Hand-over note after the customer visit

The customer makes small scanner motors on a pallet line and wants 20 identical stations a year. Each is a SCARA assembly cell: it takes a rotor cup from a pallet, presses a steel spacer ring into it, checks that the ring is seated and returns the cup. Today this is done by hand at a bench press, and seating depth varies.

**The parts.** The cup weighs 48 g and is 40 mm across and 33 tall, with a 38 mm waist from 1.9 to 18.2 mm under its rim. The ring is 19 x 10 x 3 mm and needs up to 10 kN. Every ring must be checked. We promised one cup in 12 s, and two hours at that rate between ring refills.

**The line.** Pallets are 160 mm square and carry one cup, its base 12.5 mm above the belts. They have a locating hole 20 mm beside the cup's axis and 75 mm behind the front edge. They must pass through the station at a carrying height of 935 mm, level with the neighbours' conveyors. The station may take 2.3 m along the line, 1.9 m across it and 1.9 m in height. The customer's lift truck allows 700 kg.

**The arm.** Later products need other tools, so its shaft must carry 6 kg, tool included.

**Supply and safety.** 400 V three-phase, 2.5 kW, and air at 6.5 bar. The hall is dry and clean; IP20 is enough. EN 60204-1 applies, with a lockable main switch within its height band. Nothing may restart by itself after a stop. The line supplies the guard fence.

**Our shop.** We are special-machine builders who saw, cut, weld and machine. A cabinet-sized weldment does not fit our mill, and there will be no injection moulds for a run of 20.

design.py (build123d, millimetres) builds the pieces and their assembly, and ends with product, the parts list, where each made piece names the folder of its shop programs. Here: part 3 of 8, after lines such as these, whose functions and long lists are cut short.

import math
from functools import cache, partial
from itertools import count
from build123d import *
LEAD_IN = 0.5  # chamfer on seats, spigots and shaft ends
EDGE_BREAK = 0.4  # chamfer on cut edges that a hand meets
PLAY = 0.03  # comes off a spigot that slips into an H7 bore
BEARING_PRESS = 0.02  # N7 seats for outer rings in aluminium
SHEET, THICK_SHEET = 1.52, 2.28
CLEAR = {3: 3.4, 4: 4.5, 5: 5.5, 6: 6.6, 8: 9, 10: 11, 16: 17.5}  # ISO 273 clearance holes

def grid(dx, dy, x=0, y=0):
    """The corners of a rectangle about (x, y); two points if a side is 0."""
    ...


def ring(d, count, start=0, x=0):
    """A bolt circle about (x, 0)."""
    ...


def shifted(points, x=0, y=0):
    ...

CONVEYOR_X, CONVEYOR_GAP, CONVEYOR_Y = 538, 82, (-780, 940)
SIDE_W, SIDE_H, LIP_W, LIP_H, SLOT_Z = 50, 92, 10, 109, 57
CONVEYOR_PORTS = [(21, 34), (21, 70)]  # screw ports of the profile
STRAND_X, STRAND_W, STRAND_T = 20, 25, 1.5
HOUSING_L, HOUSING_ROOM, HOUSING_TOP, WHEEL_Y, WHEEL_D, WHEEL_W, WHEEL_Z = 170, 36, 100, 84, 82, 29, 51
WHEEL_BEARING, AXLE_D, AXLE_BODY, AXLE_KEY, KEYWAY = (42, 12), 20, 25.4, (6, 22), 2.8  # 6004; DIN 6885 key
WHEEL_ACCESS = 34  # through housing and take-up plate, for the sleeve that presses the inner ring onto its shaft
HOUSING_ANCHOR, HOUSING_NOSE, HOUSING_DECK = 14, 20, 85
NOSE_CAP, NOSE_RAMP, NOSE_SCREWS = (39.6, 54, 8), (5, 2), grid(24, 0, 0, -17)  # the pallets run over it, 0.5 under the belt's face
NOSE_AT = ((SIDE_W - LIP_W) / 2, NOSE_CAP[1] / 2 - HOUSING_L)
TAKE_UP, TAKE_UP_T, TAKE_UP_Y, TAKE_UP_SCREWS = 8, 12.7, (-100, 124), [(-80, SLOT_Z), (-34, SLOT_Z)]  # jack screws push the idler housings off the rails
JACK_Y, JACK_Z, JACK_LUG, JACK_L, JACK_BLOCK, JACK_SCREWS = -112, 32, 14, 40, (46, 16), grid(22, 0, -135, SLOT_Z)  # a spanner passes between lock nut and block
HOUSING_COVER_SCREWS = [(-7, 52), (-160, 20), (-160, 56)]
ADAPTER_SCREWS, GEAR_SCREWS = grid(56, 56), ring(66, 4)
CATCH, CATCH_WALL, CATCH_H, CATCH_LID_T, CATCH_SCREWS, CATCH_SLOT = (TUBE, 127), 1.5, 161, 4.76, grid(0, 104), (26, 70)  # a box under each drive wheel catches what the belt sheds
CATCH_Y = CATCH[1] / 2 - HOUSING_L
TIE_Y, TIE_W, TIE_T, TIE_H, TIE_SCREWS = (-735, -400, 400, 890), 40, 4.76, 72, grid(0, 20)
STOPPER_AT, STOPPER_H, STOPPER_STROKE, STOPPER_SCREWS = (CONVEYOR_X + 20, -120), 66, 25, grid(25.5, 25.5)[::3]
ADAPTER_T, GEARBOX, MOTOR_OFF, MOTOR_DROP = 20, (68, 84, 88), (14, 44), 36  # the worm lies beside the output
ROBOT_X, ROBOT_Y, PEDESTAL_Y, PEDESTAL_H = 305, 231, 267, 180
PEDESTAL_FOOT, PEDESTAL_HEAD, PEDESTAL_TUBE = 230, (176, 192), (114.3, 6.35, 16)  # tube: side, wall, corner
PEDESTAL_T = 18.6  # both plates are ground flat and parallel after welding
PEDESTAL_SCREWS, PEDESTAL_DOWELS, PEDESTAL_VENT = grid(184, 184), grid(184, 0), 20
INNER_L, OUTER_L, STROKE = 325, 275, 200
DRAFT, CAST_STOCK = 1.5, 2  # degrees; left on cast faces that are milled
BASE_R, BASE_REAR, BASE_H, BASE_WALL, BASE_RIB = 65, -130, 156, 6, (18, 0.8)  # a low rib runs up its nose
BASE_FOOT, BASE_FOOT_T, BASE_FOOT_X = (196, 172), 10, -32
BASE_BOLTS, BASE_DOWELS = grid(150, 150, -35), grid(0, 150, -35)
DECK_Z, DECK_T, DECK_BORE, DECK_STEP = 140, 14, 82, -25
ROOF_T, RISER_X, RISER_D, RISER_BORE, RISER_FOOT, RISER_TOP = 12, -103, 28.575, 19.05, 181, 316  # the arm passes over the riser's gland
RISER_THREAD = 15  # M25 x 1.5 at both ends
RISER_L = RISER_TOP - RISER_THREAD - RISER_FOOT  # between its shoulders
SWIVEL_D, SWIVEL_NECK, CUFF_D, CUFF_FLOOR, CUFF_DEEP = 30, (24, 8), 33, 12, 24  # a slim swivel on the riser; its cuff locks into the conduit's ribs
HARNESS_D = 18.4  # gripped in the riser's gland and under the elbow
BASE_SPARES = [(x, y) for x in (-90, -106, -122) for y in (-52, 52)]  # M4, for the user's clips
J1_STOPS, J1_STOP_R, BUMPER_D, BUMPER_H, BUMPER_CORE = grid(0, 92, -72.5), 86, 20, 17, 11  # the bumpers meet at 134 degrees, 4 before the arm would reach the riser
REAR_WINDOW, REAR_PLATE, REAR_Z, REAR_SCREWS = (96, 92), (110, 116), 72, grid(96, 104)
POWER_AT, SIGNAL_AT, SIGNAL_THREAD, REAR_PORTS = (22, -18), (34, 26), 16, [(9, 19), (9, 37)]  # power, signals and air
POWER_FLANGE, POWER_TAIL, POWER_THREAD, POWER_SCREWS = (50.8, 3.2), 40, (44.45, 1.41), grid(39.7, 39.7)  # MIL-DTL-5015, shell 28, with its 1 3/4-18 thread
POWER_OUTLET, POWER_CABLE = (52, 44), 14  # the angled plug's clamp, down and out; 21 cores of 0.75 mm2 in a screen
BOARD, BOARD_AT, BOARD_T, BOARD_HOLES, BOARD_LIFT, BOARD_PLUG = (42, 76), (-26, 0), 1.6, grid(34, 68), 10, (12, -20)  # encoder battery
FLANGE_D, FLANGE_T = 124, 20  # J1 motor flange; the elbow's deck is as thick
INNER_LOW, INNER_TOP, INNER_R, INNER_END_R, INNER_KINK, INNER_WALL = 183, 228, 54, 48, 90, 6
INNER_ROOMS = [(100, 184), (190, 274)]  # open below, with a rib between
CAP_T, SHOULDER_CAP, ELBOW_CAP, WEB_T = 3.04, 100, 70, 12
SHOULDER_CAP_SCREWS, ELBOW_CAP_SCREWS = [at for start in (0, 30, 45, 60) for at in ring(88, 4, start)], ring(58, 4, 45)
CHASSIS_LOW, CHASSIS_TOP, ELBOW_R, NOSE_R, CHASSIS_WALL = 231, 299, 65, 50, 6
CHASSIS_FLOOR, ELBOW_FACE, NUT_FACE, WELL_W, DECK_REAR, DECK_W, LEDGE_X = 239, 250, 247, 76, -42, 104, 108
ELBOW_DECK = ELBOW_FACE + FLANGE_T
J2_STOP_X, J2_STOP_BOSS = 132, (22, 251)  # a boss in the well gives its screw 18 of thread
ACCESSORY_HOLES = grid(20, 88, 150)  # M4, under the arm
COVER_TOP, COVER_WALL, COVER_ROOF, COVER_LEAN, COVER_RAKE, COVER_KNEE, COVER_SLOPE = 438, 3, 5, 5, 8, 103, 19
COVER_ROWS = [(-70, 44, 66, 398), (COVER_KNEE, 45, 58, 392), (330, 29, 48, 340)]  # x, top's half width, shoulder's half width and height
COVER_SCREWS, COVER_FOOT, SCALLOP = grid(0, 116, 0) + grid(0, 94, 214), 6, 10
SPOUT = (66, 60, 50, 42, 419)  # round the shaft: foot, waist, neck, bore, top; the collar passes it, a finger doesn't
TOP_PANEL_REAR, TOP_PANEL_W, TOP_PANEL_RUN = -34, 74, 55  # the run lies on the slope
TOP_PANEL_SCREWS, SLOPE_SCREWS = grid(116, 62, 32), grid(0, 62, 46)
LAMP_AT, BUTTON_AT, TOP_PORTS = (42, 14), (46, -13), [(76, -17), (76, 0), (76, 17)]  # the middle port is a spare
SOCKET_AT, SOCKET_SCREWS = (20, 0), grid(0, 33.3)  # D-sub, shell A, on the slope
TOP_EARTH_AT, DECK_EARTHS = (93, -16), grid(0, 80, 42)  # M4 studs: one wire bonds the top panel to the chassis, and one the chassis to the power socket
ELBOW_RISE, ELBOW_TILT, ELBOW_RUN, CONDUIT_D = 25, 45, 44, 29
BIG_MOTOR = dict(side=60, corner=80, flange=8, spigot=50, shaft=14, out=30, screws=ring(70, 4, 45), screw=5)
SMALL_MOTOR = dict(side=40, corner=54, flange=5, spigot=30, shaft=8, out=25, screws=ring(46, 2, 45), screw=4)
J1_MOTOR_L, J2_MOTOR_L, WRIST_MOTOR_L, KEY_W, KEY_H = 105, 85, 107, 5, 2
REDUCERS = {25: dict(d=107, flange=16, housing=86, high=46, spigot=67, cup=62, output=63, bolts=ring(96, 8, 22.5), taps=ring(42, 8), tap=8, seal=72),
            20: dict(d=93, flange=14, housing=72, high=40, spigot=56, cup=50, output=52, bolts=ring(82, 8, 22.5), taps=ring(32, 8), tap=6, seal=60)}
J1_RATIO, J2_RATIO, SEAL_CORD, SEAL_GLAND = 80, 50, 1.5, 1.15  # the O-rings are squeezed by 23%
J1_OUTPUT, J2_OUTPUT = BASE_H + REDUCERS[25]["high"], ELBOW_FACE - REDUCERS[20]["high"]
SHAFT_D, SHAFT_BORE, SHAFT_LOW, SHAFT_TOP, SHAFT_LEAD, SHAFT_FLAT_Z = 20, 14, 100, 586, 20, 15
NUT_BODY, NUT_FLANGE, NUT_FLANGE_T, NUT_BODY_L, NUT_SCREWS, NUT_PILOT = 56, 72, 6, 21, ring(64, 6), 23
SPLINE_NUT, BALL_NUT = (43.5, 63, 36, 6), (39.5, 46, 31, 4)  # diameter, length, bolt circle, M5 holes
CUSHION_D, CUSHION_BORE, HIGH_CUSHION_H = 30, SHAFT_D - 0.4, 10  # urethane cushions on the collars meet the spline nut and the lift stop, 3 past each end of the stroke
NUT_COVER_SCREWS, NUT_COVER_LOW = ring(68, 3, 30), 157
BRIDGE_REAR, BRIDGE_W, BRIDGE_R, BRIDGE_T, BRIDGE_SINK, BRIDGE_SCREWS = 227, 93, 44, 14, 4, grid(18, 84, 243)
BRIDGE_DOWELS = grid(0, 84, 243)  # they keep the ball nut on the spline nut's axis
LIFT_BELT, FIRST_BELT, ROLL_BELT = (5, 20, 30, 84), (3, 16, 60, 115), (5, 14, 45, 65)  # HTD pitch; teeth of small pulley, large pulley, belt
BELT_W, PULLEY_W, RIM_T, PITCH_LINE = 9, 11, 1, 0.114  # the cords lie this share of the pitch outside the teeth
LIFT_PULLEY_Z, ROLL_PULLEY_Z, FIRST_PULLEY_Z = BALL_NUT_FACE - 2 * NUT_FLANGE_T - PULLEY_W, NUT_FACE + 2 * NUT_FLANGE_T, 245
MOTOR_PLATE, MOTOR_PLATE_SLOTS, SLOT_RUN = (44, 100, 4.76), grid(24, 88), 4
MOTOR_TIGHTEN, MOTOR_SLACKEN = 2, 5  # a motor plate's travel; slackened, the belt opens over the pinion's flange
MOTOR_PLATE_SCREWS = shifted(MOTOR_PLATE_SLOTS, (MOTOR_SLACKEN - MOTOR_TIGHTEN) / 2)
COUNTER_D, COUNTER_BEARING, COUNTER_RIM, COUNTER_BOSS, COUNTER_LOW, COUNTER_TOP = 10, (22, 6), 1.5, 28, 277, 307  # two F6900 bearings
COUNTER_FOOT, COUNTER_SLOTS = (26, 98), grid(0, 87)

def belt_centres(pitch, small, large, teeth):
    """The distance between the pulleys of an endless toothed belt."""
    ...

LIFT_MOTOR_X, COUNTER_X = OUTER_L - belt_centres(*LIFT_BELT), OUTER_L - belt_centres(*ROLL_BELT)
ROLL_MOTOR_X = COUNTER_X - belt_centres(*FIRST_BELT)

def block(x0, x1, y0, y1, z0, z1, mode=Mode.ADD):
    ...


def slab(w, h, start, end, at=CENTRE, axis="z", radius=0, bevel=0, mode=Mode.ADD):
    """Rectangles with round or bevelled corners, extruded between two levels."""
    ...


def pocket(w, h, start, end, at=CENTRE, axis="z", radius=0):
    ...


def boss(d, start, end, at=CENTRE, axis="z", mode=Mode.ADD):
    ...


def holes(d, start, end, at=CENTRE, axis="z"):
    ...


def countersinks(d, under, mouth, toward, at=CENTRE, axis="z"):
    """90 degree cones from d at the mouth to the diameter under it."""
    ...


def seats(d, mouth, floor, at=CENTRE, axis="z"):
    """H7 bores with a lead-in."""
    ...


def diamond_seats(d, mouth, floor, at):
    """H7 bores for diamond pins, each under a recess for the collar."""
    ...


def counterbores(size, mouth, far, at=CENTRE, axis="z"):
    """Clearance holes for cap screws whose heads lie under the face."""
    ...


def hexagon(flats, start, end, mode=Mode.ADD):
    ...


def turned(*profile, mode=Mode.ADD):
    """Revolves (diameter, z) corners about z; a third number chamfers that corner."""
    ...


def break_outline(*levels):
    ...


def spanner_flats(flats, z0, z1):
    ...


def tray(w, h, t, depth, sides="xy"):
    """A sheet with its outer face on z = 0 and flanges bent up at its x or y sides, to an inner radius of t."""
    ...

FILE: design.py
@cache
def make_right_housing():
    """It butts on the rail at y = 0, and is open toward x = 0 under its cover."""
    wheel = [(-WHEEL_Y, WHEEL_Z)]
    with BuildPart() as housing:
        with BuildSketch(Plane.YZ):
            Polygon((-HOUSING_L, 0), (0, 0), (0, LIP_H), (40 - HOUSING_L, LIP_H), (-HOUSING_L, HOUSING_TOP), align=None)
        extrude(amount=SIDE_W)
        block(0, SIDE_W - LIP_W, -HOUSING_L, 0, HOUSING_DECK, LIP_H, Mode.SUBTRACT)  # inside the lip it lies under the pallets
        pocket(HOUSING_L - HOUSING_NOSE - HOUSING_ANCHOR, LIP_H - 6, 0, HOUSING_ROOM, [((HOUSING_NOSE - HOUSING_L - HOUSING_ANCHOR) / 2, LIP_H / 2 + 3)], "x", 9)
        pocket(80, 18, 0, HOUSING_ROOM, [(0, 15)], "x")  # the belt's lower run
        pocket(CATCH_SLOT[1], 20, 0, HOUSING_ROOM, [(CATCH_Y, 0)], "x")
        seats(WHEEL_BEARING[0] - BEARING_PRESS, HOUSING_ROOM, HOUSING_ROOM + WHEEL_BEARING[1], wheel, "x")
        holes(WHEEL_ACCESS, 0, SIDE_W, wheel, "x")
        holes(4, 0, 12, HOUSING_COVER_SCREWS, "x")
        holes(6, HOUSING_ROOM, SIDE_W, shifted(ADAPTER_SCREWS, -WHEEL_Y, WHEEL_Z), "x")
        holes(CLEAR[6], -HOUSING_L, 0, CONVEYOR_PORTS, "y")
        holes(4, 0, 12, shifted(CATCH_SCREWS, SIDE_W - 7, CATCH_Y))
        holes(4, HOUSING_DECK - 10, HOUSING_DECK, shifted(NOSE_SCREWS, *NOSE_AT))
        pocket(22, 7, -HOUSING_L, 4 - HOUSING_L, [(SIDE_W / 2, 10)], "y", 3.4)
    return housing.part


@cache
def make_left_housing():
    with BuildPart() as housing:
        add(mirror(make_right_housing(), Plane.YZ, mode=Mode.PRIVATE))
    return housing.part


@cache
def make_nose_cap():
    """Its underside lies on z = 0; a ramp at each end leads the pallet on."""
    (w, length, t), (run, drop) = NOSE_CAP, NOSE_RAMP
    half = [(length / 2, 0), (length / 2, t - drop), (length / 2 - run, t)]
    with BuildPart() as cap:
        with BuildSketch(Plane.YZ):
            Polygon(*half, *[(-y, z) for y, z in reversed(half)], align=None)
        extrude(amount=w / 2, both=True)
        holes(CLEAR[4], 0, t, NOSE_SCREWS)
        countersinks(8.96, CLEAR[4], t, 0, NOSE_SCREWS)
    return cap.part


@cache
def make_take_up_plate():
    """It carries an idler housing and slides along the rail's slot; x runs outward from the housing's butt, and y is up."""
    x0, x1 = TAKE_UP_Y
    with BuildPart() as plate:
        slab(x1 - x0, 76, 0, TAKE_UP_T, [((x0 + x1) / 2, WHEEL_Z)], bevel=3)
        holes(CLEAR[6], 0, TAKE_UP_T, shifted(ADAPTER_SCREWS, WHEEL_Y, WHEEL_Z) + TAKE_UP_SCREWS)
        holes(WHEEL_ACCESS, 0, TAKE_UP_T, [(WHEEL_Y, WHEEL_Z)])
    return plate.part

@cache
def make_jack_block():
    length, high = JACK_BLOCK
    with BuildPart() as jack:
        block(JACK_Y - length, JACK_Y, SLOT_Z - high / 2, SLOT_Z + high / 2, 0, TAKE_UP_T)
        block(JACK_Y - JACK_LUG, JACK_Y, JACK_Z - high / 2, SLOT_Z, 0, TAKE_UP_T)
        holes(CLEAR[6], 0, TAKE_UP_T, JACK_SCREWS)
        holes(6, JACK_Y - JACK_LUG, JACK_Y, [(JACK_Z, TAKE_UP_T / 2)], "x")
    return jack.part


@cache
def make_housing_cover():
    with BuildPart() as cover:
        slab(HOUSING_L - 4, SIDE_H - 2, 0, SHEET, [(-HOUSING_L / 2 + 1, SIDE_H / 2 + 1)], radius=6)
        holes(44, 0, SHEET, [(-WHEEL_Y, WHEEL_Z)])
        pocket(44, SIDE_H, 0, SHEET, [(-WHEEL_Y, WHEEL_Z + SIDE_H / 2)])
        holes(CLEAR[4], 0, SHEET, HOUSING_COVER_SCREWS)
    return cover.part


@cache
def make_belt_wheel():
    hub, rim, lip = HOUSING_ROOM - (STRAND_X - WHEEL_W / 2), WHEEL_D + 2.4, (WHEEL_W - STRAND_W - 0.4) / 2
    with BuildPart() as wheel:
        turned((AXLE_D, 0, LEAD_IN), (rim, 0), (rim, lip), (WHEEL_D, lip), (WHEEL_D, WHEEL_W - lip), (rim, WHEEL_W - lip), (rim, WHEEL_W), (27, WHEEL_W), (27, hub), (AXLE_D, hub, LEAD_IN))
        block(0, AXLE_D / 2 + KEYWAY, -AXLE_KEY[0] / 2, AXLE_KEY[0] / 2, 0, hub, Mode.SUBTRACT)
    return wheel.part


SHOULDER = CONVEYOR_GAP / 2 + STRAND_X - WHEEL_W / 2  # where the wheels stop on their shaft
WHEEL_KEYS = [-SHOULDER - 15, SHOULDER + 15]
GEAR_KEY = CONVEYOR_GAP / 2 + SIDE_W + ADAPTER_T + GEARBOX[0] / 2


def wheel_shaft(end, keys):
    half, seat = CONVEYOR_GAP / 2 + SIDE_W - 1, AXLE_D + 0.01  # k6, for the wheels and the turning inner rings; the gear slips on beyond
    tail = [(seat, half), (AXLE_D - PLAY, half + 1), (AXLE_D - PLAY, end, 1)] if end > half else [(seat, end, 1)]
    turned((0, -half), (seat, -half, 1), (seat, -SHOULDER), (AXLE_BODY, -SHOULDER, LEAD_IN), (AXLE_BODY, SHOULDER, LEAD_IN), (seat, SHOULDER), *tail, (0, end))
    with BuildSketch(Plane.YZ.offset(AXLE_D / 2 - 3.5)) as keyways:
        with Locations(*[(0, z) for z in keys]):
            SlotOverall(AXLE_KEY[1], AXLE_KEY[0], rotation=90)
    extrude(keyways.sketch, amount=6, mode=Mode.SUBTRACT)


@cache
def make_drive_shaft():
    with BuildPart() as shaft:
        wheel_shaft(GEAR_KEY + GEARBOX[0] / 2 - 4, WHEEL_KEYS + [GEAR_KEY])
    return shaft.part


@cache
def make_idler_shaft():
    with BuildPart() as shaft:
        wheel_shaft(CONVEYOR_GAP / 2 + SIDE_W - 1, WHEEL_KEYS)
    return shaft.part


@cache
def make_key():
    with BuildPart() as key:
        with BuildSketch(Plane.YZ.offset(AXLE_D / 2 - 3.5)):
            SlotOverall(AXLE_KEY[1], AXLE_KEY[0], rotation=90)
        extrude(amount=6)
    return key.part


@cache
def make_conveyor_belt():
    run = CONVEYOR_Y[1] - CONVEYOR_Y[0] + 2 * WHEEL_Y + TAKE_UP
    with BuildPart() as belt:
        with BuildSketch(Plane.YZ):
            SlotCenterToCenter(run, WHEEL_D + 2 * STRAND_T)
            SlotCenterToCenter(run, WHEEL_D, mode=Mode.SUBTRACT)
        extrude(amount=STRAND_W / 2, both=True)
    return belt.part


@cache
def make_conveyor_tie():
    with BuildPart() as tie:
        tray(CONVEYOR_GAP, TIE_W, TIE_T, TIE_H, "x")
        holes(CLEAR[6], 0, TIE_T, TIE_SCREWS)
        holes(CLEAR[6], -CONVEYOR_GAP, CONVEYOR_GAP, [(0, SLOT_Z)], "x")
    return tie.part


@cache
def make_slot_nut():
    with BuildPart() as nut:
        slab(20, 15, -5.5, 0)
        slab(20, 7.8, 0, 2)
        holes(6, -5.5, 2)
    return nut.part


@cache
def make_catch_box():
    with BuildPart() as box:
        slab(*CATCH, -CATCH_H, -CATCH_LID_T, radius=4)
        pocket(CATCH[0] - 2 * CATCH_WALL, CATCH[1] - 2 * CATCH_WALL, -CATCH_H, 0, radius=4 - CATCH_WALL)
    return box.part


@cache
def make_catch_box_lid():
    with BuildPart() as lid:
        slab(*CATCH, -CATCH_LID_T, 0, radius=4)
        pocket(*CATCH_SLOT, -CATCH_LID_T, 0, [(STRAND_X - SIDE_W / 2, 0)], radius=4)
        holes(CLEAR[4], -CATCH_LID_T, 0, shifted(CATCH_SCREWS, SIDE_W / 2 - 7))
    return lid.part


@cache
def make_tube_plug():
    with BuildPart() as plug:
        slab(*CATCH, -2, 0, radius=4)
        slab(CATCH[0] - 2 * CATCH_WALL, CATCH[1] - 2 * CATCH_WALL, 0, 14, radius=4 - CATCH_WALL)
        pocket(CATCH[0] - 8, CATCH[1] - 8, 0, 14, radius=1)
    return plug.part


@cache
def make_gear_adapter():
    with BuildPart() as adapter:
        slab(GEARBOX[1], GEARBOX[2], 0, ADAPTER_T, bevel=3)
        holes(30, 0, ADAPTER_T)
        counterbores(6, ADAPTER_T, 0, ADAPTER_SCREWS)
        holes(6, 0, ADAPTER_T, GEAR_SCREWS)
    return adapter.part


@cache
def make_gearbox():
    """The output runs along z from the mounting face; y is up, and the motor hangs under it."""
    w, length, high = GEARBOX
    with BuildPart() as case:
        slab(length, high, 0, w, bevel=3)
        boss(56, w, w + 3)
        slab(74, 58, -high / 2 - 22, 0, [(8, w / 2 + 5)], "y", bevel=6)
        slab(90, 90, -high / 2 - MOTOR_DROP, -high / 2 - 22, [MOTOR_OFF], "y", bevel=6)
        holes(32.1, 0, w + 3)
        holes(44, 12, w - 12)
        holes(CLEAR[6], 0, w, GEAR_SCREWS)
        holes(10.5, w - 8, w + 3, GEAR_SCREWS)
    return case.part


@cache
def make_gear_output():
    with BuildPart() as output:
        turned((AXLE_D, 0.5, LEAD_IN), (32, 0.5), (32, 12.1), (43, 12.1), (43, GEARBOX[0] - 12.1), (32, GEARBOX[0] - 12.1), (32, GEARBOX[0] + 3), (AXLE_D, GEARBOX[0] + 3, LEAD_IN))
        block(0, AXLE_D / 2 + KEYWAY, -AXLE_KEY[0] / 2, AXLE_KEY[0] / 2, 0, GEARBOX[0] + 3, Mode.SUBTRACT)
    return output.part


@cache
def make_motor_neck():
    with BuildPart() as neck:
        turned((0, 0), (84, 0), (84, -20), (112, -26), (112, -36), (0, -36))
        boss(16, -36, -24, ring(108, 4, 45))
    return neck.part


@cache
def make_conveyor_motor():
    with BuildPart() as motor:
        turned((0, -36), (112, -36), (112, -56), (106, -58), (106, -132), (124, -136), (124, -182, 6), (0, -182))
        with Locations((0, 0, -95)), PolarLocations(53, 4):
            Box(10, 44, 76)
        with Locations((0, 0, -85)), PolarLocations(55, 4, 45):
            Box(10, 12, 98)
    return motor.part


@cache
def make_terminal_box():
    """Its lid parts along a slanted flange, with a screw at each corner."""
    with BuildPart() as box:
        block(-46, 46, 58, 76, -176, -74)
        slab(86, 96, 76, 116, [(0, -126)], "y", radius=4)
        with BuildSketch(Plane.YZ):
            Polygon((76, -74), (84, -74), (118, -176), (110, -176), align=None)
        extrude(amount=47, both=True)
        boss(10, 78, 94, grid(88, 0, 0, -84), "y")
        boss(10, 106, 122, grid(88, 0, 0, -168), "y")
        block(-60, 60, 58, 63, -176, -133, Mode.SUBTRACT)
    return box.part


@cache
def make_stopper_body(ports):
    with BuildPart() as body:
        slab(36, 36, 0, STOPPER_H, bevel=3)
        counterbores(5, STOPPER_H, 0, STOPPER_SCREWS)
        slab(8, 22, -22, -18, [(0, 19), (0, 47)], "x")  # end switches
        holes(5, 14, 18, [(0, z) for z in ports], "y")
        holes(20, 8, 56)
        holes(10.1, 56, STOPPER_H)
    return body.part


@cache
def make_stopper_rod(taper):
    with BuildPart() as rod:
        turned((0, 8.1), (19.9, 8.1), (19.9, 55.9 - STOPPER_STROKE), (10, 55.9 - STOPPER_STROKE), (10, 78 - taper), (10 - taper, 78), (0, 78))
    return rod.part


@cache
def make_pallet_sensor():
    """Its bracket lies on the rail at z = 0, with the screw at the origin; y is up."""
    top = SIDE_H - 2 - SLOT_Z
    with BuildPart() as sensor:
        block(-10, 10, -10, top, 0, 3)
        block(-9, 9, 7, top, 3, 21)
        holes(CLEAR[6], 0, 3)
    return sensor.part


# ---- Pedestal

@cache
def make_pedestal_foot():
    with BuildPart() as plate:
        slab(PEDESTAL_FOOT, PEDESTAL_FOOT, 0, PEDESTAL_T, bevel=4)
        break_outline(PEDESTAL_T)
        counterbores(8, PEDESTAL_T, 0, PEDESTAL_SCREWS)
        seats(8, 0, PEDESTAL_T, PEDESTAL_DOWELS)
        holes(PEDESTAL_VENT, 0, PEDESTAL_T)
    return plate.part


@cache
def make_pedestal_tube():
    side, wall, corner = PEDESTAL_TUBE
    with BuildPart() as tube:
        slab(side, side, PEDESTAL_T, PEDESTAL_H - PEDESTAL_T, radius=corner)
        pocket(side - 2 * wall, side - 2 * wall, 0, PEDESTAL_H, radius=corner - wall)
    return tube.part


@cache
def make_pedestal_head():
    with BuildPart() as plate:
        slab(*PEDESTAL_HEAD, -PEDESTAL_T, 0, radius=8)
        break_outline(-PEDESTAL_T, 0)
        holes(8, -PEDESTAL_T, 0, [(y, ROBOT_Y - PEDESTAL_Y - x) for x, y in BASE_BOLTS])
        seats(6, 0, -PEDESTAL_T, [(y, ROBOT_Y - PEDESTAL_Y - x) for x, y in BASE_DOWELS])
    return plate.part


# ---- Robot castings. Each *_casting is the piece as it leaves the sand, with stock on the faces that are milled.

def lean(height):
    return abs(height) * math.tan(math.radians(DRAFT))


def drafted(outline, wide, narrow, mode=Mode.ADD, fillet_r=0):
    """Lofts outline(inset) from the level where it is widest to the level where the draft has narrowed it."""
    with BuildPart() as body:
        loft([Pos(0, 0, wide) * outline(0), Pos(0, 0, narrow) * outline(lean(narrow - wide))], ruled=True)
        if fillet_r:
            fillet(body.edges().group_by(Axis.Z)[-1 if narrow > wide else 0], fillet_r)
    add(body.part, mode=mode)


def oblong(x0, x1, w, corner):
    def outline(inset):
        with BuildSketch() as sketch:
            with Locations(((x0 + x1) / 2, 0)):
                RectangleRounded(x1 - x0 - 2 * inset, w - 2 * inset, corner - inset)
        return sketch.sketch
    return outline


def round_at(x, d):
    def outline(inset):
        with BuildSketch() as sketch:
            with Locations((x, 0)):
                Circle(d / 2 - inset)
        return sketch.sketch
    return outline


def round_nosed(rear, r, corner, x=0):
    def outline(inset):
        with BuildSketch() as sketch:
            with BuildLine():
                Polyline((x, r - inset), (rear + inset, r - inset), (rear + inset, inset - r), (x, inset - r))
                ThreePointArc((x, inset - r), (x + r - inset, 0), (x, r - inset))
            make_face()
            fillet(sketch.vertices().group_by(Axis.X)[0], corner - inset)
        return sketch.sketch
    return outline


def tapered(r0, r1, length, kink=0):
    """Two round ends and the flanks that touch them; with a kink, the flanks first run parallel."""
    def outline(inset):
        a, b = r0 - inset, r1 - inset
        sin = (r0 - r1) / (length - kink)
        cos = math.sqrt(1 - sin ** 2)
        rear = [(0, a), (kink, a)] if kink else [(a * sin, a * cos)]
        flank = rear + [(length + b * sin, b * cos)]
        with BuildSketch() as sketch:
            with BuildLine():
                Polyline(*flank)
                ThreePointArc(flank[-1], (length + b, 0), (flank[-1][0], -flank[-1][1]))
                Polyline(*[(x, -y) for x, y in reversed(flank)])
                ThreePointArc((flank[0][0], -flank[0][1]), (-a, 0), flank[0])
            make_face()
        return sketch.sketch
    return outline


@cache
def base_room():
    """The room that a core leaves for the motor and the cables."""
    with BuildPart() as room:
        drafted(round_nosed(BASE_REAR + BASE_WALL, BASE_R - BASE_WALL, 12), -CAST_STOCK, DECK_Z - DECK_T, fillet_r=4)
        drafted(oblong(BASE_REAR + 12, -FLANGE_D / 2 - 10, 2 * BASE_R - 28, 10), DECK_Z - DECK_T - 6, BASE_H - ROOF_T, fillet_r=4)
        drafted(round_at(0, DECK_BORE - 2 * CAST_STOCK), DECK_Z - DECK_T - 1, BASE_H + 10)
    return room.part


@cache
def base_casting():
    rear = BASE_REAR - 1.6 - lean(BASE_H)
    with BuildPart() as casting:
        drafted(oblong(rear - 0.2, BASE_FOOT_X + BASE_FOOT[0] / 2, BASE_FOOT[1], 10), -CAST_STOCK, BASE_FOOT_T + 1)
        drafted(round_nosed(rear, BASE_R, 9), 0, BASE_H + CAST_STOCK)
        drafted(oblong(BASE_R - BASE_RIB[0], BASE_R + BASE_RIB[1], BASE_RIB[0], 5), 0, BASE_H)
        drafted(oblong(DECK_STEP + 4, 4 * BASE_R, 4 * BASE_R, 5), BASE_H + 3, DECK_Z + CAST_STOCK, Mode.SUBTRACT)
        add(base_room(), mode=Mode.SUBTRACT)
    return casting.part


@cache
def make_base():
    with BuildPart() as base:
        add(base_casting())
        block(BASE_REAR, 2 * BASE_R, -2 * BASE_R, 2 * BASE_R, 0, BASE_H, Mode.INTERSECT)
        block(DECK_STEP, 2 * BASE_R, -2 * BASE_R, 2 * BASE_R, DECK_Z, BASE_H, Mode.SUBTRACT)
        holes(FLANGE_D + 2, DECK_Z, BASE_H)
        seats(DECK_BORE, DECK_Z, DECK_Z - DECK_T - 1)
        holes(5, DECK_Z - DECK_T, DECK_Z, REDUCERS[25]["bolts"])
        holes(CLEAR[8], 0, BASE_FOOT_T + 1, BASE_BOLTS)
        holes(16, BASE_FOOT_T, BASE_FOOT_T + 1, BASE_BOLTS)
        seats(6, 0, BASE_FOOT_T + 1, BASE_DOWELS)
        holes(25, BASE_H - ROOF_T - 4, BASE_H, [(RISER_X, 0)])
        holes(8, BASE_H - 14, BASE_H, J1_STOPS)
        holes(4, BASE_H - 7, BASE_H, BASE_SPARES)
        countersinks(4 + 2 * EDGE_BREAK, 4, BASE_H, BASE_H - 7, BASE_SPARES)
        pocket(*REAR_WINDOW, BASE_REAR, BASE_REAR + 14, [(0, REAR_Z)], "x", 9)
        holes(4, BASE_REAR, BASE_REAR + 12, shifted(REAR_SCREWS, 0, REAR_Z), "x")
    return base.part


@cache
def inner_arm_casting():
    with BuildPart() as casting:
        drafted(tapered(INNER_R + 1, INNER_END_R + 1, INNER_L, INNER_KINK), INNER_TOP + CAST_STOCK, INNER_LOW - CAST_STOCK)
        for x0, x1 in INNER_ROOMS:
            half = INNER_R - (INNER_R - INNER_END_R) * (x1 - INNER_KINK) / (INNER_L - INNER_KINK)
            drafted(oblong(x0, x1, 2 * (half - INNER_WALL), 12), INNER_LOW - CAST_STOCK, INNER_TOP - INNER_WALL, Mode.SUBTRACT, 4)
        drafted(round_at(0, REDUCERS[25]["housing"] - 2), INNER_LOW - CAST_STOCK, J1_OUTPUT - 5, Mode.SUBTRACT, 3)
    return casting.part


@cache
def make_inner_arm():
    shoulder, elbow, end = REDUCERS[25], REDUCERS[20], [(INNER_L, 0)]
    with BuildPart() as arm:
        add(inner_arm_casting())
        block(-INNER_L, 2 * INNER_L, -INNER_L, INNER_L, INNER_LOW, INNER_TOP, Mode.INTERSECT)
        holes(shoulder["housing"] + 4, INNER_LOW, J1_OUTPUT - 2)
        seats(shoulder["output"], J1_OUTPUT - 2, J1_OUTPUT)
        seats(SHOULDER_CAP, INNER_TOP, INNER_TOP - CAP_T)
        holes(62, J1_OUTPUT + WEB_T, INNER_TOP)
        holes(CLEAR[8], J1_OUTPUT, INNER_TOP, shoulder["taps"])
        holes(3, INNER_TOP - 12, INNER_TOP, SHOULDER_CAP_SCREWS)
        holes(elbow["housing"] + 4, J2_OUTPUT + 2, INNER_TOP, end)
        seats(elbow["output"], J2_OUTPUT + 2, J2_OUTPUT, end)
        seats(ELBOW_CAP, INNER_LOW, INNER_LOW + CAP_T, end)
        holes(48, INNER_LOW, J2_OUTPUT - WEB_T, end)
        holes(CLEAR[6], INNER_LOW, J2_OUTPUT, shifted(elbow["taps"], INNER_L))
        holes(3, INNER_LOW, INNER_LOW + 12, shifted(ELBOW_CAP_SCREWS, INNER_L))
        holes(8, INNER_LOW, INNER_LOW + 17, [(J1_STOP_R, 0)])
    return arm.part


@cache
def chassis_casting():
    low, top = CHASSIS_LOW - CAST_STOCK, CHASSIS_TOP + CAST_STOCK
    with BuildPart() as casting:
        drafted(tapered(ELBOW_R + lean(top - low), NOSE_R + lean(top - low), OUTER_L), low, top)
        drafted(oblong(CAST_STOCK + DECK_REAR, LEDGE_X - CAST_STOCK, DECK_W - 2 * CAST_STOCK, 18), top, ELBOW_DECK + CAST_STOCK, Mode.SUBTRACT, 3)
        drafted(oblong(56, OUTER_L - NOSE_R + 2, WELL_W, 10), top, CHASSIS_FLOOR, Mode.SUBTRACT, 4)
        drafted(oblong(OUTER_L - 2 * NOSE_R, OUTER_L, WELL_W - 2, 10), top, NUT_FACE + CAST_STOCK + 1, Mode.SUBTRACT, 3)
        drafted(round_at(OUTER_L, 2 * (NOSE_R - CHASSIS_WALL)), top, NUT_FACE + CAST_STOCK, Mode.SUBTRACT, 3)
        drafted(round_at(J2_STOP_X, J2_STOP_BOSS[0]), CHASSIS_FLOOR - 1, J2_STOP_BOSS[1])
        fillet(casting.edges().sort_by_distance((J2_STOP_X, J2_STOP_BOSS[0] / 2, CHASSIS_FLOOR))[0], 2)
    return casting.part


@cache
def make_chassis():
    elbow, nose = REDUCERS[20], [(OUTER_L, 0)]
    with BuildPart() as chassis:
        add(chassis_casting())
        block(-OUTER_L, 2 * OUTER_L, -OUTER_L, OUTER_L, CHASSIS_LOW, CHASSIS_TOP, Mode.INTERSECT)
        pocket(LEDGE_X - DECK_REAR, DECK_W, ELBOW_DECK, CHASSIS_TOP, [((LEDGE_X + DECK_REAR) / 2, 0)], radius=14)
        holes(elbow["d"] + 3, CHASSIS_LOW, ELBOW_FACE)
        seats(elbow["spigot"], ELBOW_FACE, ELBOW_FACE + 3.5)
        holes(BIG_MOTOR["spigot"] + 4, ELBOW_DECK - SEAL_GLAND, ELBOW_DECK)
        seats(BIG_MOTOR["spigot"], ELBOW_DECK - SEAL_GLAND, ELBOW_FACE)
        holes(5, ELBOW_FACE, ELBOW_FACE + 14, elbow["bolts"])
        holes(5, ELBOW_DECK - 14, ELBOW_DECK, BIG_MOTOR["screws"])
        holes(NUT_FLANGE + 4, NUT_FACE, CHASSIS_TOP, nose)
        seats(NUT_BODY, NUT_FACE, CHASSIS_LOW, nose)
        holes(4, CHASSIS_LOW, NUT_FACE, shifted(NUT_SCREWS, OUTER_L))
        holes(4, CHASSIS_LOW, CHASSIS_LOW + 12, shifted(NUT_COVER_SCREWS, OUTER_L) + ACCESSORY_HOLES)
        holes(4, ELBOW_DECK - 13, ELBOW_DECK, shifted(MOTOR_PLATE_SCREWS, ROLL_MOTOR_X) + DECK_EARTHS)
        holes(4, CHASSIS_TOP - 13, CHASSIS_TOP, shifted(MOTOR_PLATE_SCREWS, LIFT_MOTOR_X) + shifted(COUNTER_SLOTS, COUNTER_X) + COVER_SCREWS)
        holes(5, CHASSIS_TOP - 15, CHASSIS_TOP, BRIDGE_SCREWS)
        seats(5, CHASSIS_TOP, CHASSIS_TOP - 10, BRIDGE_DOWELS[:1])
        diamond_seats(5, CHASSIS_TOP, CHASSIS_TOP - 10, BRIDGE_DOWELS[1:])
        holes(8, CHASSIS_LOW, J2_STOP_BOSS[1], [(J2_STOP_X, 0)])
    return chassis.part


# ---- Robot covers

def cover_height(x):
    return COVER_TOP - max(x - COVER_KNEE, 0) * math.tan(math.radians(COVER_SLOPE))


def cover_body(wall, roof):
    """The cover's skin, or with a wall the room under it: leaning sides, rounded shoulders, and a top that slopes to the nose."""
    plan, raked = tapered(ELBOW_R, NOSE_R, OUTER_L), tapered(ELBOW_R, NOSE_R, OUTER_L - COVER_RAKE)
    with BuildPart() as vault:
        for x, top, shoulder, z in COVER_ROWS:
            top, shoulder, high = top - wall, shoulder - wall, cover_height(x) - roof
            crown = ((top + shoulder) / 2 + 2, (high + z) / 2 + 1)
            with BuildSketch(Plane.YZ.offset(x)):
                with BuildLine():
                    Polyline((shoulder, z), (shoulder + 12, CHASSIS_TOP - 9), (-shoulder - 12, CHASSIS_TOP - 9), (-shoulder, z))
                    ThreePointArc((-shoulder, z), (-crown[0], crown[1]), (-top, high))
                    Line((-top, high), (top, high))
                    ThreePointArc((top, high), crown, (shoulder, z))
                make_face()
        loft(ruled=True)
    with BuildPart() as body:
        loft([Pos(0, 0, CHASSIS_TOP) * plan(wall), Pos(COVER_RAKE, 0, COVER_TOP + 1) * raked(wall + COVER_LEAN)], ruled=True)
        add(vault.part, mode=Mode.INTERSECT)
    return body.part


SLOPE = Pos(COVER_KNEE, 0, COVER_TOP) * Rot(0, COVER_SLOPE, 0)  # the sloping top, with x running down from the knee


@cache
def make_arm_cover():
    foot, waist, neck, bore, top = SPOUT
    with BuildPart() as room:
        add(cover_body(COVER_WALL, COVER_ROOF))
        holes(SCALLOP + 2 * COVER_WALL + 1, CHASSIS_TOP, COVER_TOP, COVER_SCREWS)
        holes(8, COVER_TOP - 12, COVER_TOP, TOP_PANEL_SCREWS)
    with BuildPart() as spout:
        turned((0, cover_height(OUTER_L + foot / 2) - 3), (foot, cover_height(OUTER_L + foot / 2) - 3), (waist - 6, top - 18), (neck, top - 16), (neck, top, 1), (0, top))
    with BuildPart() as slope_cuts:
        block(-1, TOP_PANEL_RUN + 0.5, -TOP_PANEL_W / 2 - 0.5, TOP_PANEL_W / 2 + 0.5, -SHEET, 5)
        block(-4, TOP_PANEL_RUN - 16, -26.5, 26.5, -9, 0)
        boss(2.3, -9, 0, SLOPE_SCREWS)
    with BuildPart() as cover:
        add(cover_body(0, 0))
        add(Pos(OUTER_L, 0) * spout.part)
        add(room.part, mode=Mode.SUBTRACT)
        holes(bore, CHASSIS_TOP, top, [(OUTER_L, 0)])
        holes(SCALLOP, CHASSIS_TOP + COVER_FOOT, COVER_TOP, COVER_SCREWS)
        pocket(SCALLOP, 16, CHASSIS_TOP + COVER_FOOT, COVER_TOP, [(x, y + math.copysign(8, y)) for x, y in COVER_SCREWS])
        holes(CLEAR[4], CHASSIS_TOP, COVER_TOP, COVER_SCREWS)
        block(TOP_PANEL_REAR - 0.5, COVER_KNEE + 1, -TOP_PANEL_W / 2 - 0.5, TOP_PANEL_W / 2 + 0.5, COVER_TOP - SHEET, COVER_TOP + 1, Mode.SUBTRACT)
        block(TOP_PANEL_REAR + 14, COVER_KNEE + 1, -26, 26, COVER_TOP - 9, COVER_TOP, Mode.SUBTRACT)
        holes(2.3, COVER_TOP - 13, COVER_TOP, TOP_PANEL_SCREWS)
        add(SLOPE * slope_cuts.part, mode=Mode.SUBTRACT)
    return cover.part


@cache
def make_top_panel():
    """Its upper face lies on z = 0, with the knee at x = 0."""
    slope = Rot(0, COVER_SLOPE, 0)
    a = math.radians(COVER_SLOPE)
    with BuildPart() as slope_holes:
        slab(11, 27, -3, 1, [SOCKET_AT], radius=2)
        boss(CLEAR[3], -3, 1, shifted(SOCKET_SCREWS, *SOCKET_AT))
        boss(CLEAR[3], -3, 1, SLOPE_SCREWS)
    with BuildPart() as sheet:
        with BuildSketch(Plane.XZ) as section:
            end = (TOP_PANEL_RUN * math.cos(a), -TOP_PANEL_RUN * math.sin(a))
            Polygon((TOP_PANEL_REAR - COVER_KNEE, 0), (TOP_PANEL_REAR - COVER_KNEE, -SHEET), (-SHEET * math.tan(a / 2), -SHEET),
                    (end[0] - SHEET * math.sin(a), end[1] - SHEET * math.cos(a)), end, (0, 0), align=None)
            fillet(section.vertices().sort_by_distance((0, -SHEET, 0))[0], SHEET)
            fillet(section.vertices().sort_by_distance((0, 0, 0))[0], 2 * SHEET)
        extrude(amount=TOP_PANEL_W / 2, both=True)
        holes(25.3, -SHEET, 0, [(-COVER_KNEE, 0)])
        holes(12.2, -SHEET, 0, shifted([LAMP_AT, BUTTON_AT, *TOP_PORTS], -COVER_KNEE))
        holes(CLEAR[3], -SHEET, 0, shifted(TOP_PANEL_SCREWS, -COVER_KNEE))
        holes(CLEAR[4], -SHEET, 0, shifted([TOP_EARTH_AT], -COVER_KNEE))
        add(slope * slope_holes.part, mode=Mode.SUBTRACT)
    return sheet.part


@cache
def make_nut_cover():
    low = NUT_COVER_LOW - CHASSIS_LOW
    with BuildPart() as cover:
        turned((58, 0), (80, 0), (78, -10), (53, -28), (50, -28), (50, -38), (39, -40), (39, low + 6), (42, low + 6), (42, low), (CUSHION_D + 1, low), (CUSHION_D + 1, low + 3),
               (33, low + 3), (33, -37), (45.5, -37), (45.5, -24), (58, -12))
        holes(CLEAR[4], -30, 0, NUT_COVER_SCREWS)
        holes(7.6, -30, -4, NUT_COVER_SCREWS)
    return cover.part


def joint_cap(d, screws):
    boss(d - 0.4, -CAP_T, 0)
    holes(CLEAR[3], -CAP_T, 0, screws)
    countersinks(6.72, CLEAR[3], 0, -CAP_T, screws)


@cache
def make_shoulder_cap():
    with BuildPart() as cap:
        joint_cap(SHOULDER_CAP, SHOULDER_CAP_SCREWS)
    return cap.part


@cache
def make_elbow_cap():
    with BuildPart() as cap:
        joint_cap(ELBOW_CAP, ELBOW_CAP_SCREWS)
    return cap.part


@cache
def make_bumper():
    """Urethane; it is captive on a steel sleeve, which takes the screw's force."""
    with BuildPart() as bumper:
        turned((BUMPER_CORE + 0.1, 0), (BUMPER_D, 0, LEAD_IN), (BUMPER_D, BUMPER_H - 0.4, LEAD_IN), (BUMPER_CORE + 0.1, BUMPER_H - 0.4))
    return bumper.part


@cache
def make_rear_plate():
    with BuildPart() as plate:
        slab(*REAR_PLATE, 0, THICK_SHEET, radius=5)
        holes(CLEAR[4], 0, THICK_SHEET, REAR_SCREWS)
        holes(POWER_TAIL + 0.5, 0, THICK_SHEET, [POWER_AT])
        holes(3, 0, THICK_SHEET, shifted(POWER_SCREWS, *POWER_AT))
        holes(SIGNAL_THREAD + 0.2, 0, THICK_SHEET, [SIGNAL_AT])
        holes(12.2, 0, THICK_SHEET, REAR_PORTS)
        holes(CLEAR[3], 0, THICK_SHEET, shifted(BOARD_HOLES, *BOARD_AT))
    return plate.part


@cache
def make_battery_board():
    with BuildPart() as board:
        slab(*BOARD, 0, BOARD_T)
        holes(3.2, 0, BOARD_T, BOARD_HOLES)
        holes(2.6, 0, BOARD_T, [(-3, 23.25), (-15, -23.25)])  # the cell holder's pegs
    return board.part


@cache
def make_standoff():
    with BuildPart() as standoff:
        hexagon(5.5, 0, BOARD_LIFT)
        holes(3, 0, BOARD_LIFT)
    return standoff.part


@cache
def make_round_socket(d):
    with BuildPart() as socket:
        turned((0, -12), (d, -12), (d, 0), (d + 7, 0), (d + 7, 3), (d + 2, 3), (d + 2, 16), (d - 2, 16), (d - 2, 6), (0, 6))
        block(-1, 1, d / 2 - 2, d / 2, 6, 16)
    return socket.part


@cache
def make_round_plug(d):
    with BuildPart() as plug:
        turned((0, 16), (d + 2, 16), (d + 2, 5), (d + 7, 5), (d + 7, 22, 1), (d + 2, 22), (d + 2, 36), (15, 44), (0, 44))
    return plug.part


@cache
def make_power_socket():
    (side, t), (thread, _) = POWER_FLANGE, POWER_THREAD
    with BuildPart() as socket:
        slab(side, side, 0, t, radius=4)
        turned((0, -12), (POWER_TAIL, -12, LEAD_IN), (POWER_TAIL, t), (thread, t), (thread, 22, 1), (POWER_TAIL - 1, 22), (POWER_TAIL - 1, 6), (0, 6))
        block(-1.5, 1.5, POWER_TAIL / 2 - 2.5, POWER_TAIL / 2, 6, 22)  # its key
        holes(CLEAR[3], 0, t, POWER_SCREWS)
    return socket.part


@cache
def make_power_plug():
    (thread, _), (down, out) = POWER_THREAD, POWER_OUTLET
    with BuildPart() as plug:
        turned((0, 22), (thread, 22), (thread, 8), (50, 8), (50, 28, 1), (42, 28), (42, out + 20, 8), (0, out + 20))
        boss(30, 12 - down, 0, [(0, out)], "y")
        boss(24, -down, 12 - down, [(0, out)], "y")
    return plug.part


@cache
def make_air_port():
    with BuildPart() as port:
        turned((4, -12), (12, -12), (12, 0), (14, 0), (14, 4), (11, 4), (11, 9), (4, 9))
        hexagon(14, 0, 3)
        holes(4, 0, 3)
    return port.part


@cache
def make_lamp():
    with BuildPart() as lamp:
        turned((0, -14), (12, -14), (12, 0), (20, 0), (20, 3), (0, 3))
        boss(18, 3, 16)
        fillet(lamp.edges().group_by(Axis.Z)[-1], 8)
    return lamp.part


@cache
def make_brake_button():
    with BuildPart() as button:
        turned((0, -16), (12, -16), (12, 0), (17, 0), (17, 5, 1), (11, 5), (11, 8, 1), (0, 8))
    return button.part


@cache
def make_user_socket():
    with BuildPart() as socket:
        slab(12.5, 39.2, 0, 1, radius=1)
        slab(8, 24.7, 1, 7, radius=2.5)
        slab(10, 26, -8, 0, radius=2)
        holes(1.1, 2, 7, [(-1.4, 2.77 * k - 9.7) for k in range(8)] + [(1.4, 2.77 * k - 8.3) for k in range(7)])
        holes(3.1, 0, 1, SOCKET_SCREWS)
    return socket.part


@cache
def make_riser_gland():
    with BuildPart() as gland:
        turned((20, -11), (25, -11), (25, 0), (36, 0), (36, 11), (41, 11), (41, RISER_FOOT - BASE_H, 2), (25, RISER_FOOT - BASE_H), (25, 8), (HARNESS_D, 8), (HARNESS_D, 0), (20, 0))
        hexagon(36, 0, 7)
        holes(HARNESS_D, 0, 7)
    return gland.part


@cache
def make_riser():
    top = RISER_L + RISER_THREAD
    with BuildPart() as tube:
        turned((RISER_BORE, -RISER_THREAD, LEAD_IN), (25, -RISER_THREAD, 1), (25, -3), (22.8, -3), (22.8, 0), (RISER_D, 0),
               (RISER_D, RISER_L), (22.8, RISER_L), (22.8, RISER_L + 3), (25, RISER_L + 3), (25, top, 1), (RISER_BORE, top, LEAD_IN))
    return tube.part


@cache
def make_conduit_swivel():
    """The riser's end lies on z = 0."""
    neck, high = SWIVEL_NECK
    with BuildPart() as nut:
        turned((25, -RISER_THREAD), (SWIVEL_D, -RISER_THREAD, LEAD_IN), (SWIVEL_D, 2, LEAD_IN), (neck, 2), (neck, high + 1), (neck + 3, high + 1), (neck + 3, high + 3),
               (RISER_BORE, high + 3), (RISER_BORE, LEAD_IN), (25, LEAD_IN))
        spanner_flats(SWIVEL_D - 2, -RISER_THREAD, -5)
    return nut.part


@cache
def make_swivel_cuff():
    (neck, high), mouth = SWIVEL_NECK, CUFF_FLOOR + CUFF_DEEP
    with BuildPart() as cuff:
        turned((neck + 0.1, high - 1), (CUFF_D, high - 1, 1), (CUFF_D, mouth, LEAD_IN), (CONDUIT_D, mouth, LEAD_IN), (CONDUIT_D, CUFF_FLOOR), (RISER_BORE, CUFF_FLOOR),
               (RISER_BORE, high + 3.05), (neck + 3.1, high + 3.05), (neck + 3.1, high + 0.95), (neck + 0.1, high + 0.95))
    return cuff.part


@cache
def make_elbow_nut():
    """A lock nut with a saddle that two screws draw onto the harness."""
    with BuildPart() as nut:
        hexagon(30, 0, 5)
        boss(29, 5, 18)
        slab(8, 40, 10, 18, radius=2)
        boss(5.5, 4, 6.5, grid(34, 0, 0, 14), "x")
        holes(25, 0, 9.5)
        holes(HARNESS_D, 0, 18)
    return nut.part


@cache
def make_conduit_elbow():
    with BuildPart() as spout:
        turned((0, 0), (38, 0), (38, 18), (46, 18, 1), (46, ELBOW_RUN - 6, 2), (38, ELBOW_RUN - 6), (38, ELBOW_RUN, 1), (0, ELBOW_RUN))
    with BuildPart() as bore:
        turned((0, 0), (20, 0), (20, 20), (CONDUIT_D, 20), (CONDUIT_D, ELBOW_RUN), (0, ELBOW_RUN))
    tilt = Pos(0, 0, ELBOW_RISE) * Rot(0, -ELBOW_TILT, 0)
    with BuildPart() as elbow:
        turned((0, -10), (25, -10), (25, 0), (44, 0), (44, 6, 1), (37, 6), (37, ELBOW_RISE), (0, ELBOW_RISE))
        with Locations((0, 0, ELBOW_RISE)):
            Sphere(20)
        add(tilt * spout.part)
        holes(20, -10, ELBOW_RISE)
        add(tilt * bore.part, mode=Mode.SUBTRACT)
        with Locations((0, 0, ELBOW_RISE)):
            Sphere(14, mode=Mode.SUBTRACT)
    return elbow.part

# ---- Robot drives

@cache
def make_motor_case(big, length):
    """Flange face on z = 0, shaft toward +z; the encoder is under the round cap."""
    m = BIG_MOTOR if big else SMALL_MOTOR
    side, cap = m["side"], 20
    with BuildPart() as case:
        slab(side, side, cap - length, 0)
        boss(m["corner"], -length, 0, mode=Mode.INTERSECT)
        pocket(0.4 * side, 0.4 * side, -length, -m["flange"], ring(side * math.sqrt(2), 4, 45), radius=3)
        turned((0, -length), (side - 3, -length, 2), (side - 3, cap - length), (0, cap - length))
        turned((0, 0), (m["spigot"] - PLAY, 0), (m["spigot"] - PLAY, 3, LEAD_IN), (0, 3))
        slab(14, 12, side / 2 - 3, side / 2 + 6, [(0, 10 - length), (0, cap + 12 - length)], "y")  # encoder and power plugs
        holes(CLEAR[m["screw"]], -m["flange"], 0, m["screws"])
        holes(side / 2 + 1, cap + 8 - length, -12)
        holes(m["shaft"] + 0.1, 6 - length, 3)
    return case.part


@cache
def make_motor_rotor(big, length):
    m = BIG_MOTOR if big else SMALL_MOTOR
    with BuildPart() as rotor:
        turned((0, 7 - length), (m["shaft"], 7 - length), (m["shaft"], m["out"], LEAD_IN), (0, m["out"]))
        boss(m["side"] / 2, 28.1 - length, -12.1)
        if big:  # DIN 6885 key and a tapped end
            block(0, m["shaft"] / 2 + KEY_H, -KEY_W / 2, KEY_W / 2, 10, m["out"] - 2)
            holes(5, m["out"] - 12, m["out"])
        else:
            block(m["shaft"] / 2 - 0.5, m["shaft"], -m["shaft"], m["shaft"], 5, m["out"], Mode.SUBTRACT)
    return rotor.part


@cache
def make_motor_flange():
    unit, step = REDUCERS[25], DECK_Z - BASE_H
    with BuildPart() as flange:
        turned((BIG_MOTOR["spigot"], SEAL_GLAND - FLANGE_T, 0.3), (BIG_MOTOR["spigot"] + 4, SEAL_GLAND - FLANGE_T), (BIG_MOTOR["spigot"] + 4, -FLANGE_T),
               (DECK_BORE - PLAY, -FLANGE_T, LEAD_IN), (DECK_BORE - PLAY, step), (FLANGE_D, step, LEAD_IN), (FLANGE_D, 0, 3),
               (unit["spigot"], 0, LEAD_IN), (unit["spigot"], -3.5), (BIG_MOTOR["spigot"], -3.5))
        holes(CLEAR[5], -FLANGE_T, 0, unit["bolts"])
        holes(5, -FLANGE_T, 14 - FLANGE_T, BIG_MOTOR["screws"])
    return flange.part


@cache
def make_circular_spline(size):
    """With the outer ring of the crossed-roller bearing; its mounting face lies on z = 0."""
    u = REDUCERS[size]
    race, top = u["output"] + 6, u["high"] - 4
    with BuildPart() as spline:
        turned((u["cup"] + 1, -3), (u["spigot"] - PLAY, -3, LEAD_IN), (u["spigot"] - PLAY, 0), (u["d"], 0, LEAD_IN), (u["d"], u["flange"], LEAD_IN), (u["housing"], u["flange"]),
               (u["housing"], top, 1), (race, top), (race, top - 3), (race + 7, top - 6.5), (race, top - 10), (race, top - 14), (u["cup"] + 4, top - 14), (u["cup"] + 4, 12), (u["cup"] + 1, 12))
        turned((u["seal"], 0), (u["seal"] + 4, 0), (u["seal"] + 4, SEAL_GLAND), (u["seal"], SEAL_GLAND), mode=Mode.SUBTRACT)
        holes(CLEAR[5], 0, u["flange"], u["bolts"])
    return spline.part


@cache
def make_flexspline(size):
    """The cup, with the bearing's inner ring, which is the output flange."""
    u = REDUCERS[size]
    race, top = u["output"] + 5.9, u["high"] - 4
    with BuildPart() as cup:
        turned((u["cup"] - 1, 0), (u["cup"] + 0.9, 0), (u["cup"] + 0.9, 12), (u["cup"], 13), (u["cup"], top - 13.5), (race, top - 13.5), (race, top - 10), (race + 7, top - 6.5), (race, top - 3),
               (race, top), (u["output"] - PLAY, top), (u["output"] - PLAY, u["high"], LEAD_IN), (0, u["high"]), (0, top - 14), (u["cup"] - 1, top - 14))
        holes(u["tap"], u["high"] - 2 * u["tap"], u["high"], u["taps"])
    return cup.part


@cache
def make_wave_generator(size):
    d, end = REDUCERS[size]["cup"] - 1.1, BIG_MOTOR["out"] - FLANGE_T
    with BuildPart() as generator:
        turned((BIG_MOTOR["shaft"] + PLAY, -10, LEAD_IN), (26, -10), (26, 1), (d, 1, LEAD_IN), (d, 10, LEAD_IN), (d - 4, 10), (d - 4, 8), (d - 12, 8), (d - 12, 10), (26, 10),
               (26, end + 4), (CLEAR[5], end + 4), (CLEAR[5], end), (BIG_MOTOR["shaft"] + PLAY, end))
        block(0, BIG_MOTOR["shaft"] / 2 + KEY_H + 0.3, -KEY_W / 2, KEY_W / 2, -10, end, Mode.SUBTRACT)
    return generator.part


@cache
def make_shaft():
    """The hollow screw-spline shaft, with its tool end (20 h7, a 1 mm flat, a dimple) on z = 0. Its grooves run out at the top, where it enters the nuts."""
    length, plain = SHAFT_TOP - SHAFT_LOW, 50
    with BuildPart() as groove:
        with BuildLine() as turn:
            Helix(SHAFT_LEAD, SHAFT_LEAD, SHAFT_D / 2)
        with BuildSketch(Plane.XZ):
            Polygon((SHAFT_D / 2 + 0.5, -2.2), (SHAFT_D / 2 + 0.5, 2.2), (SHAFT_D / 2 - 1.3, 0.6), (SHAFT_D / 2 - 1.3, -0.6), align=None)
        sweep(path=turn.line, is_frenet=True)
    with BuildPart() as shaft:
        turned((SHAFT_BORE, 0), (SHAFT_D, 0, LEAD_IN), (SHAFT_D, length, LEAD_IN), (SHAFT_BORE, length))
        for k in range(math.ceil((length + 3 - plain) / SHAFT_LEAD)):
            add(Pos(0, 0, plain + k * SHAFT_LEAD) * Rot(0, 0, 20) * groove.part, mode=Mode.SUBTRACT)
        pocket(2, 2, plain, length + 1, grid(0, SHAFT_D))  # spline tracks
        block(-SHAFT_D, 1 - SHAFT_D / 2, -SHAFT_D, SHAFT_D, SHAFT_FLAT_Z - 5, SHAFT_FLAT_Z + 5, Mode.SUBTRACT)
        countersinks(3, 0.2, 1 - SHAFT_D / 2, 0, [(0, SHAFT_FLAT_Z)], "x")
    return shaft.part


@cache
def make_nut_ring(d):
    """The flanged outer ring of a nut's support bearing; the flange's seat lies on z = 0."""
    with BuildPart() as outer:
        turned((d + 0.1, -NUT_BODY_L), (NUT_BODY - PLAY, -NUT_BODY_L, LEAD_IN), (NUT_BODY - PLAY, 0), (NUT_FLANGE, 0), (NUT_FLANGE, NUT_FLANGE_T, LEAD_IN), (d + 0.1, NUT_FLANGE_T),
               (d + 0.1, 0), (d + 5.1, -2.5), (d + 5.1, -12.5), (d + 0.1, -15))
        holes(CLEAR[4], 0, NUT_FLANGE_T, NUT_SCREWS)
    return outer.part


@cache
def make_rotary_nut(size):
    d, length, circle, count = size
    face = 2 * NUT_FLANGE_T
    with BuildPart() as nut:
        turned((SHAFT_D + 0.1, face - length, LEAD_IN), (d, face - length, 1), (d, -15), (d + 5, -12.5), (d + 5, -2.5), (d, 0), (d, face), (NUT_PILOT - PLAY, face), (NUT_PILOT - PLAY, face + 2), (SHAFT_D + 0.1, face + 2))
        holes(5, face - 9, face, ring(circle, count))
    return nut.part


def belt_point(belt, s, h):
    """The point s along a belt, clockwise from the top of its small pulley, and h outside the cords."""
    pitch, small, large, _ = belt
    r1, r2, c = small * pitch / math.tau, large * pitch / math.tau, belt_centres(*belt)
    a = math.asin((r1 - r2) / c)
    run, wrap = c * math.cos(a), r2 * (math.pi - 2 * a)
    if s < run:
        return (r1 + h) * math.sin(a) + s * math.cos(a), (r1 + h) * math.cos(a) - s * math.sin(a)
    if s < run + wrap:
        t = math.pi / 2 - a - (s - run) / r2
        return c + (r2 + h) * math.cos(t), (r2 + h) * math.sin(t)
    s -= run + wrap
    if s < run:
        return c + (r2 + h) * math.sin(a) - s * math.cos(a), -(r2 + h) * math.cos(a) - s * math.sin(a)
    t = a - math.pi / 2 - (s - run) / r1
    return (r1 + h) * math.cos(t), (r1 + h) * math.sin(t)


@cache
def make_belt(belt):
    pitch, small, large, teeth = belt
    tooth = [(-0.29, 0), (-0.27, 0.2), (-0.11, 0.39), (0.11, 0.39), (0.27, 0.2), (0.29, 0)]  # in pitches: along, deep
    with BuildPart() as loop:
        with BuildSketch():
            add(tapered(small * pitch / math.tau + 0.24 * pitch, large * pitch / math.tau + 0.24 * pitch, belt_centres(*belt))(0))
            Polygon(*[belt_point(belt, (k + 0.5 + u) * pitch, -(PITCH_LINE + deep) * pitch) for k in range(teeth) for u, deep in tooth][::-1], align=None, mode=Mode.SUBTRACT)
        extrude(amount=BELT_W)
    return loop.part


def pulley_teeth(belt, large, flip=1):
    """The toothed rim from z = 0 to PULLEY_W, turned so that it meshes with the belt."""
    pitch, teeth, c = belt[0], belt[1 + large], belt_centres(*belt)
    x, y = belt_point(belt, (int(c / pitch) + 3.5) * pitch if large else (belt[3] - 0.5) * pitch, 0)
    r = teeth * pitch / math.tau - PITCH_LINE * pitch
    with BuildSketch() as rim:
        Circle(r)
        with PolarLocations(r, teeth, flip * math.degrees(math.atan2(y, x - c * large))):
            SlotOverall(0.88 * pitch, 0.635 * pitch, mode=Mode.SUBTRACT)
    extrude(rim.sketch, amount=PULLEY_W)
    return r


def nut_pulley(belt, nut, flip):
    pulley_teeth(belt, True, flip)
    seats(NUT_PILOT, 0, PULLEY_W)
    holes(CLEAR[5], 0, PULLEY_W, ring(*nut[2:]))


@cache
def make_roll_pulley():
    with BuildPart() as pulley:
        nut_pulley(ROLL_BELT, SPLINE_NUT, 1)
    return pulley.part


@cache
def make_lift_pulley():
    with BuildPart() as pulley:
        nut_pulley(LIFT_BELT, BALL_NUT, -1)
    return pulley.part


@cache
def make_motor_pulley(belt):
    with BuildPart() as pulley:
        r = pulley_teeth(belt, False)
        boss(2 * r + 4, -RIM_T, 0)
        boss(2 * r + 4, PULLEY_W, PULLEY_W + RIM_T)
        boss(18, PULLEY_W + RIM_T, PULLEY_W + 8)
        holes(SMALL_MOTOR["shaft"] + PLAY, -RIM_T, PULLEY_W + 8)
        holes(4, 0, 9, [(0, PULLEY_W + 4.5)], "x")
    return pulley.part


def flatted_bore(z0, z1):
    with BuildSketch(Plane.XY.offset(z0)) as bore:
        Circle((COUNTER_D + PLAY) / 2)
        with Locations((COUNTER_D - 1 + PLAY, 0)):
            Rectangle(COUNTER_D, COUNTER_D, mode=Mode.SUBTRACT)
    extrude(bore.sketch, amount=z1 - z0, mode=Mode.SUBTRACT)


@cache
def make_counter_pinion():
    low, high = FIRST_PULLEY_Z + PULLEY_W - ROLL_PULLEY_Z, COUNTER_LOW - ROLL_PULLEY_Z
    with BuildPart() as pulley:
        r = pulley_teeth(ROLL_BELT, False)
        boss(2 * r + 4, -RIM_T, 0)
        boss(2 * r + 4, PULLEY_W, PULLEY_W + RIM_T)
        boss(13, low, high)
        flatted_bore(low, high)
    return pulley.part


@cache
def make_counter_wheel():
    with BuildPart() as pulley:
        pulley_teeth(FIRST_BELT, True)
        holes(26, 0, 4)
        flatted_bore(0, PULLEY_W)
    return pulley.part


@cache
def make_countershaft():
    low, shoulder = FIRST_PULLEY_Z - 2 - COUNTER_TOP, FIRST_PULLEY_Z + 6.5 - COUNTER_TOP
    with BuildPart() as shaft:
        turned((0, low), (8, low, LEAD_IN), (8, shoulder - 2), (6.2, shoulder - 2), (6.2, shoulder), (COUNTER_D, shoulder, 0.3), (COUNTER_D, 0), (13, 0), (13, 3, LEAD_IN), (0, 3))
        block(COUNTER_D / 2 - 1, COUNTER_D, -COUNTER_D, COUNTER_D, shoulder, COUNTER_LOW + 0.5 - COUNTER_TOP, Mode.SUBTRACT)
    return shaft.part


def slots(at, z0, z1, run=SLOT_RUN):
    with BuildSketch(Plane.XY.offset(z0)) as outline:
        with Locations(*at):
            SlotCenterToCenter(run, CLEAR[4])
    extrude(outline.sketch, amount=z1 - z0, mode=Mode.SUBTRACT)


@cache
def make_flanged_ring():
    """A flanged bearing's outer ring, with balls and shields."""
    d, width = COUNTER_BEARING
    with BuildPart() as outer:
        turned((14.4, 0), (25, 0), (25, COUNTER_RIM), (d, COUNTER_RIM), (d, width, 0.3), (14.4, width))
    return outer.part


@cache
def make_counter_bracket():
    low, top = COUNTER_LOW + COUNTER_RIM - CHASSIS_TOP, COUNTER_TOP - COUNTER_RIM - CHASSIS_TOP
    with BuildPart() as bracket:
        slab(*COUNTER_FOOT, 0, top, bevel=3)
        boss(COUNTER_BOSS, low, top)
        seats(COUNTER_BEARING[0] - BEARING_PRESS, low, top)
        seats(COUNTER_BEARING[0] - BEARING_PRESS, top, low)
        slots(COUNTER_SLOTS, 0, top)
    return bracket.part


@cache
def make_motor_plate():
    w, length, t = MOTOR_PLATE
    with BuildPart() as plate:
        slab(w, length, 0, t, bevel=3)
        seats(SMALL_MOTOR["spigot"], t, 0)
        holes(4, 0, t, [(x, -y) for x, y in SMALL_MOTOR["screws"]])
        slots(MOTOR_PLATE_SLOTS, 0, t, MOTOR_TIGHTEN + MOTOR_SLACKEN)
    return plate.part
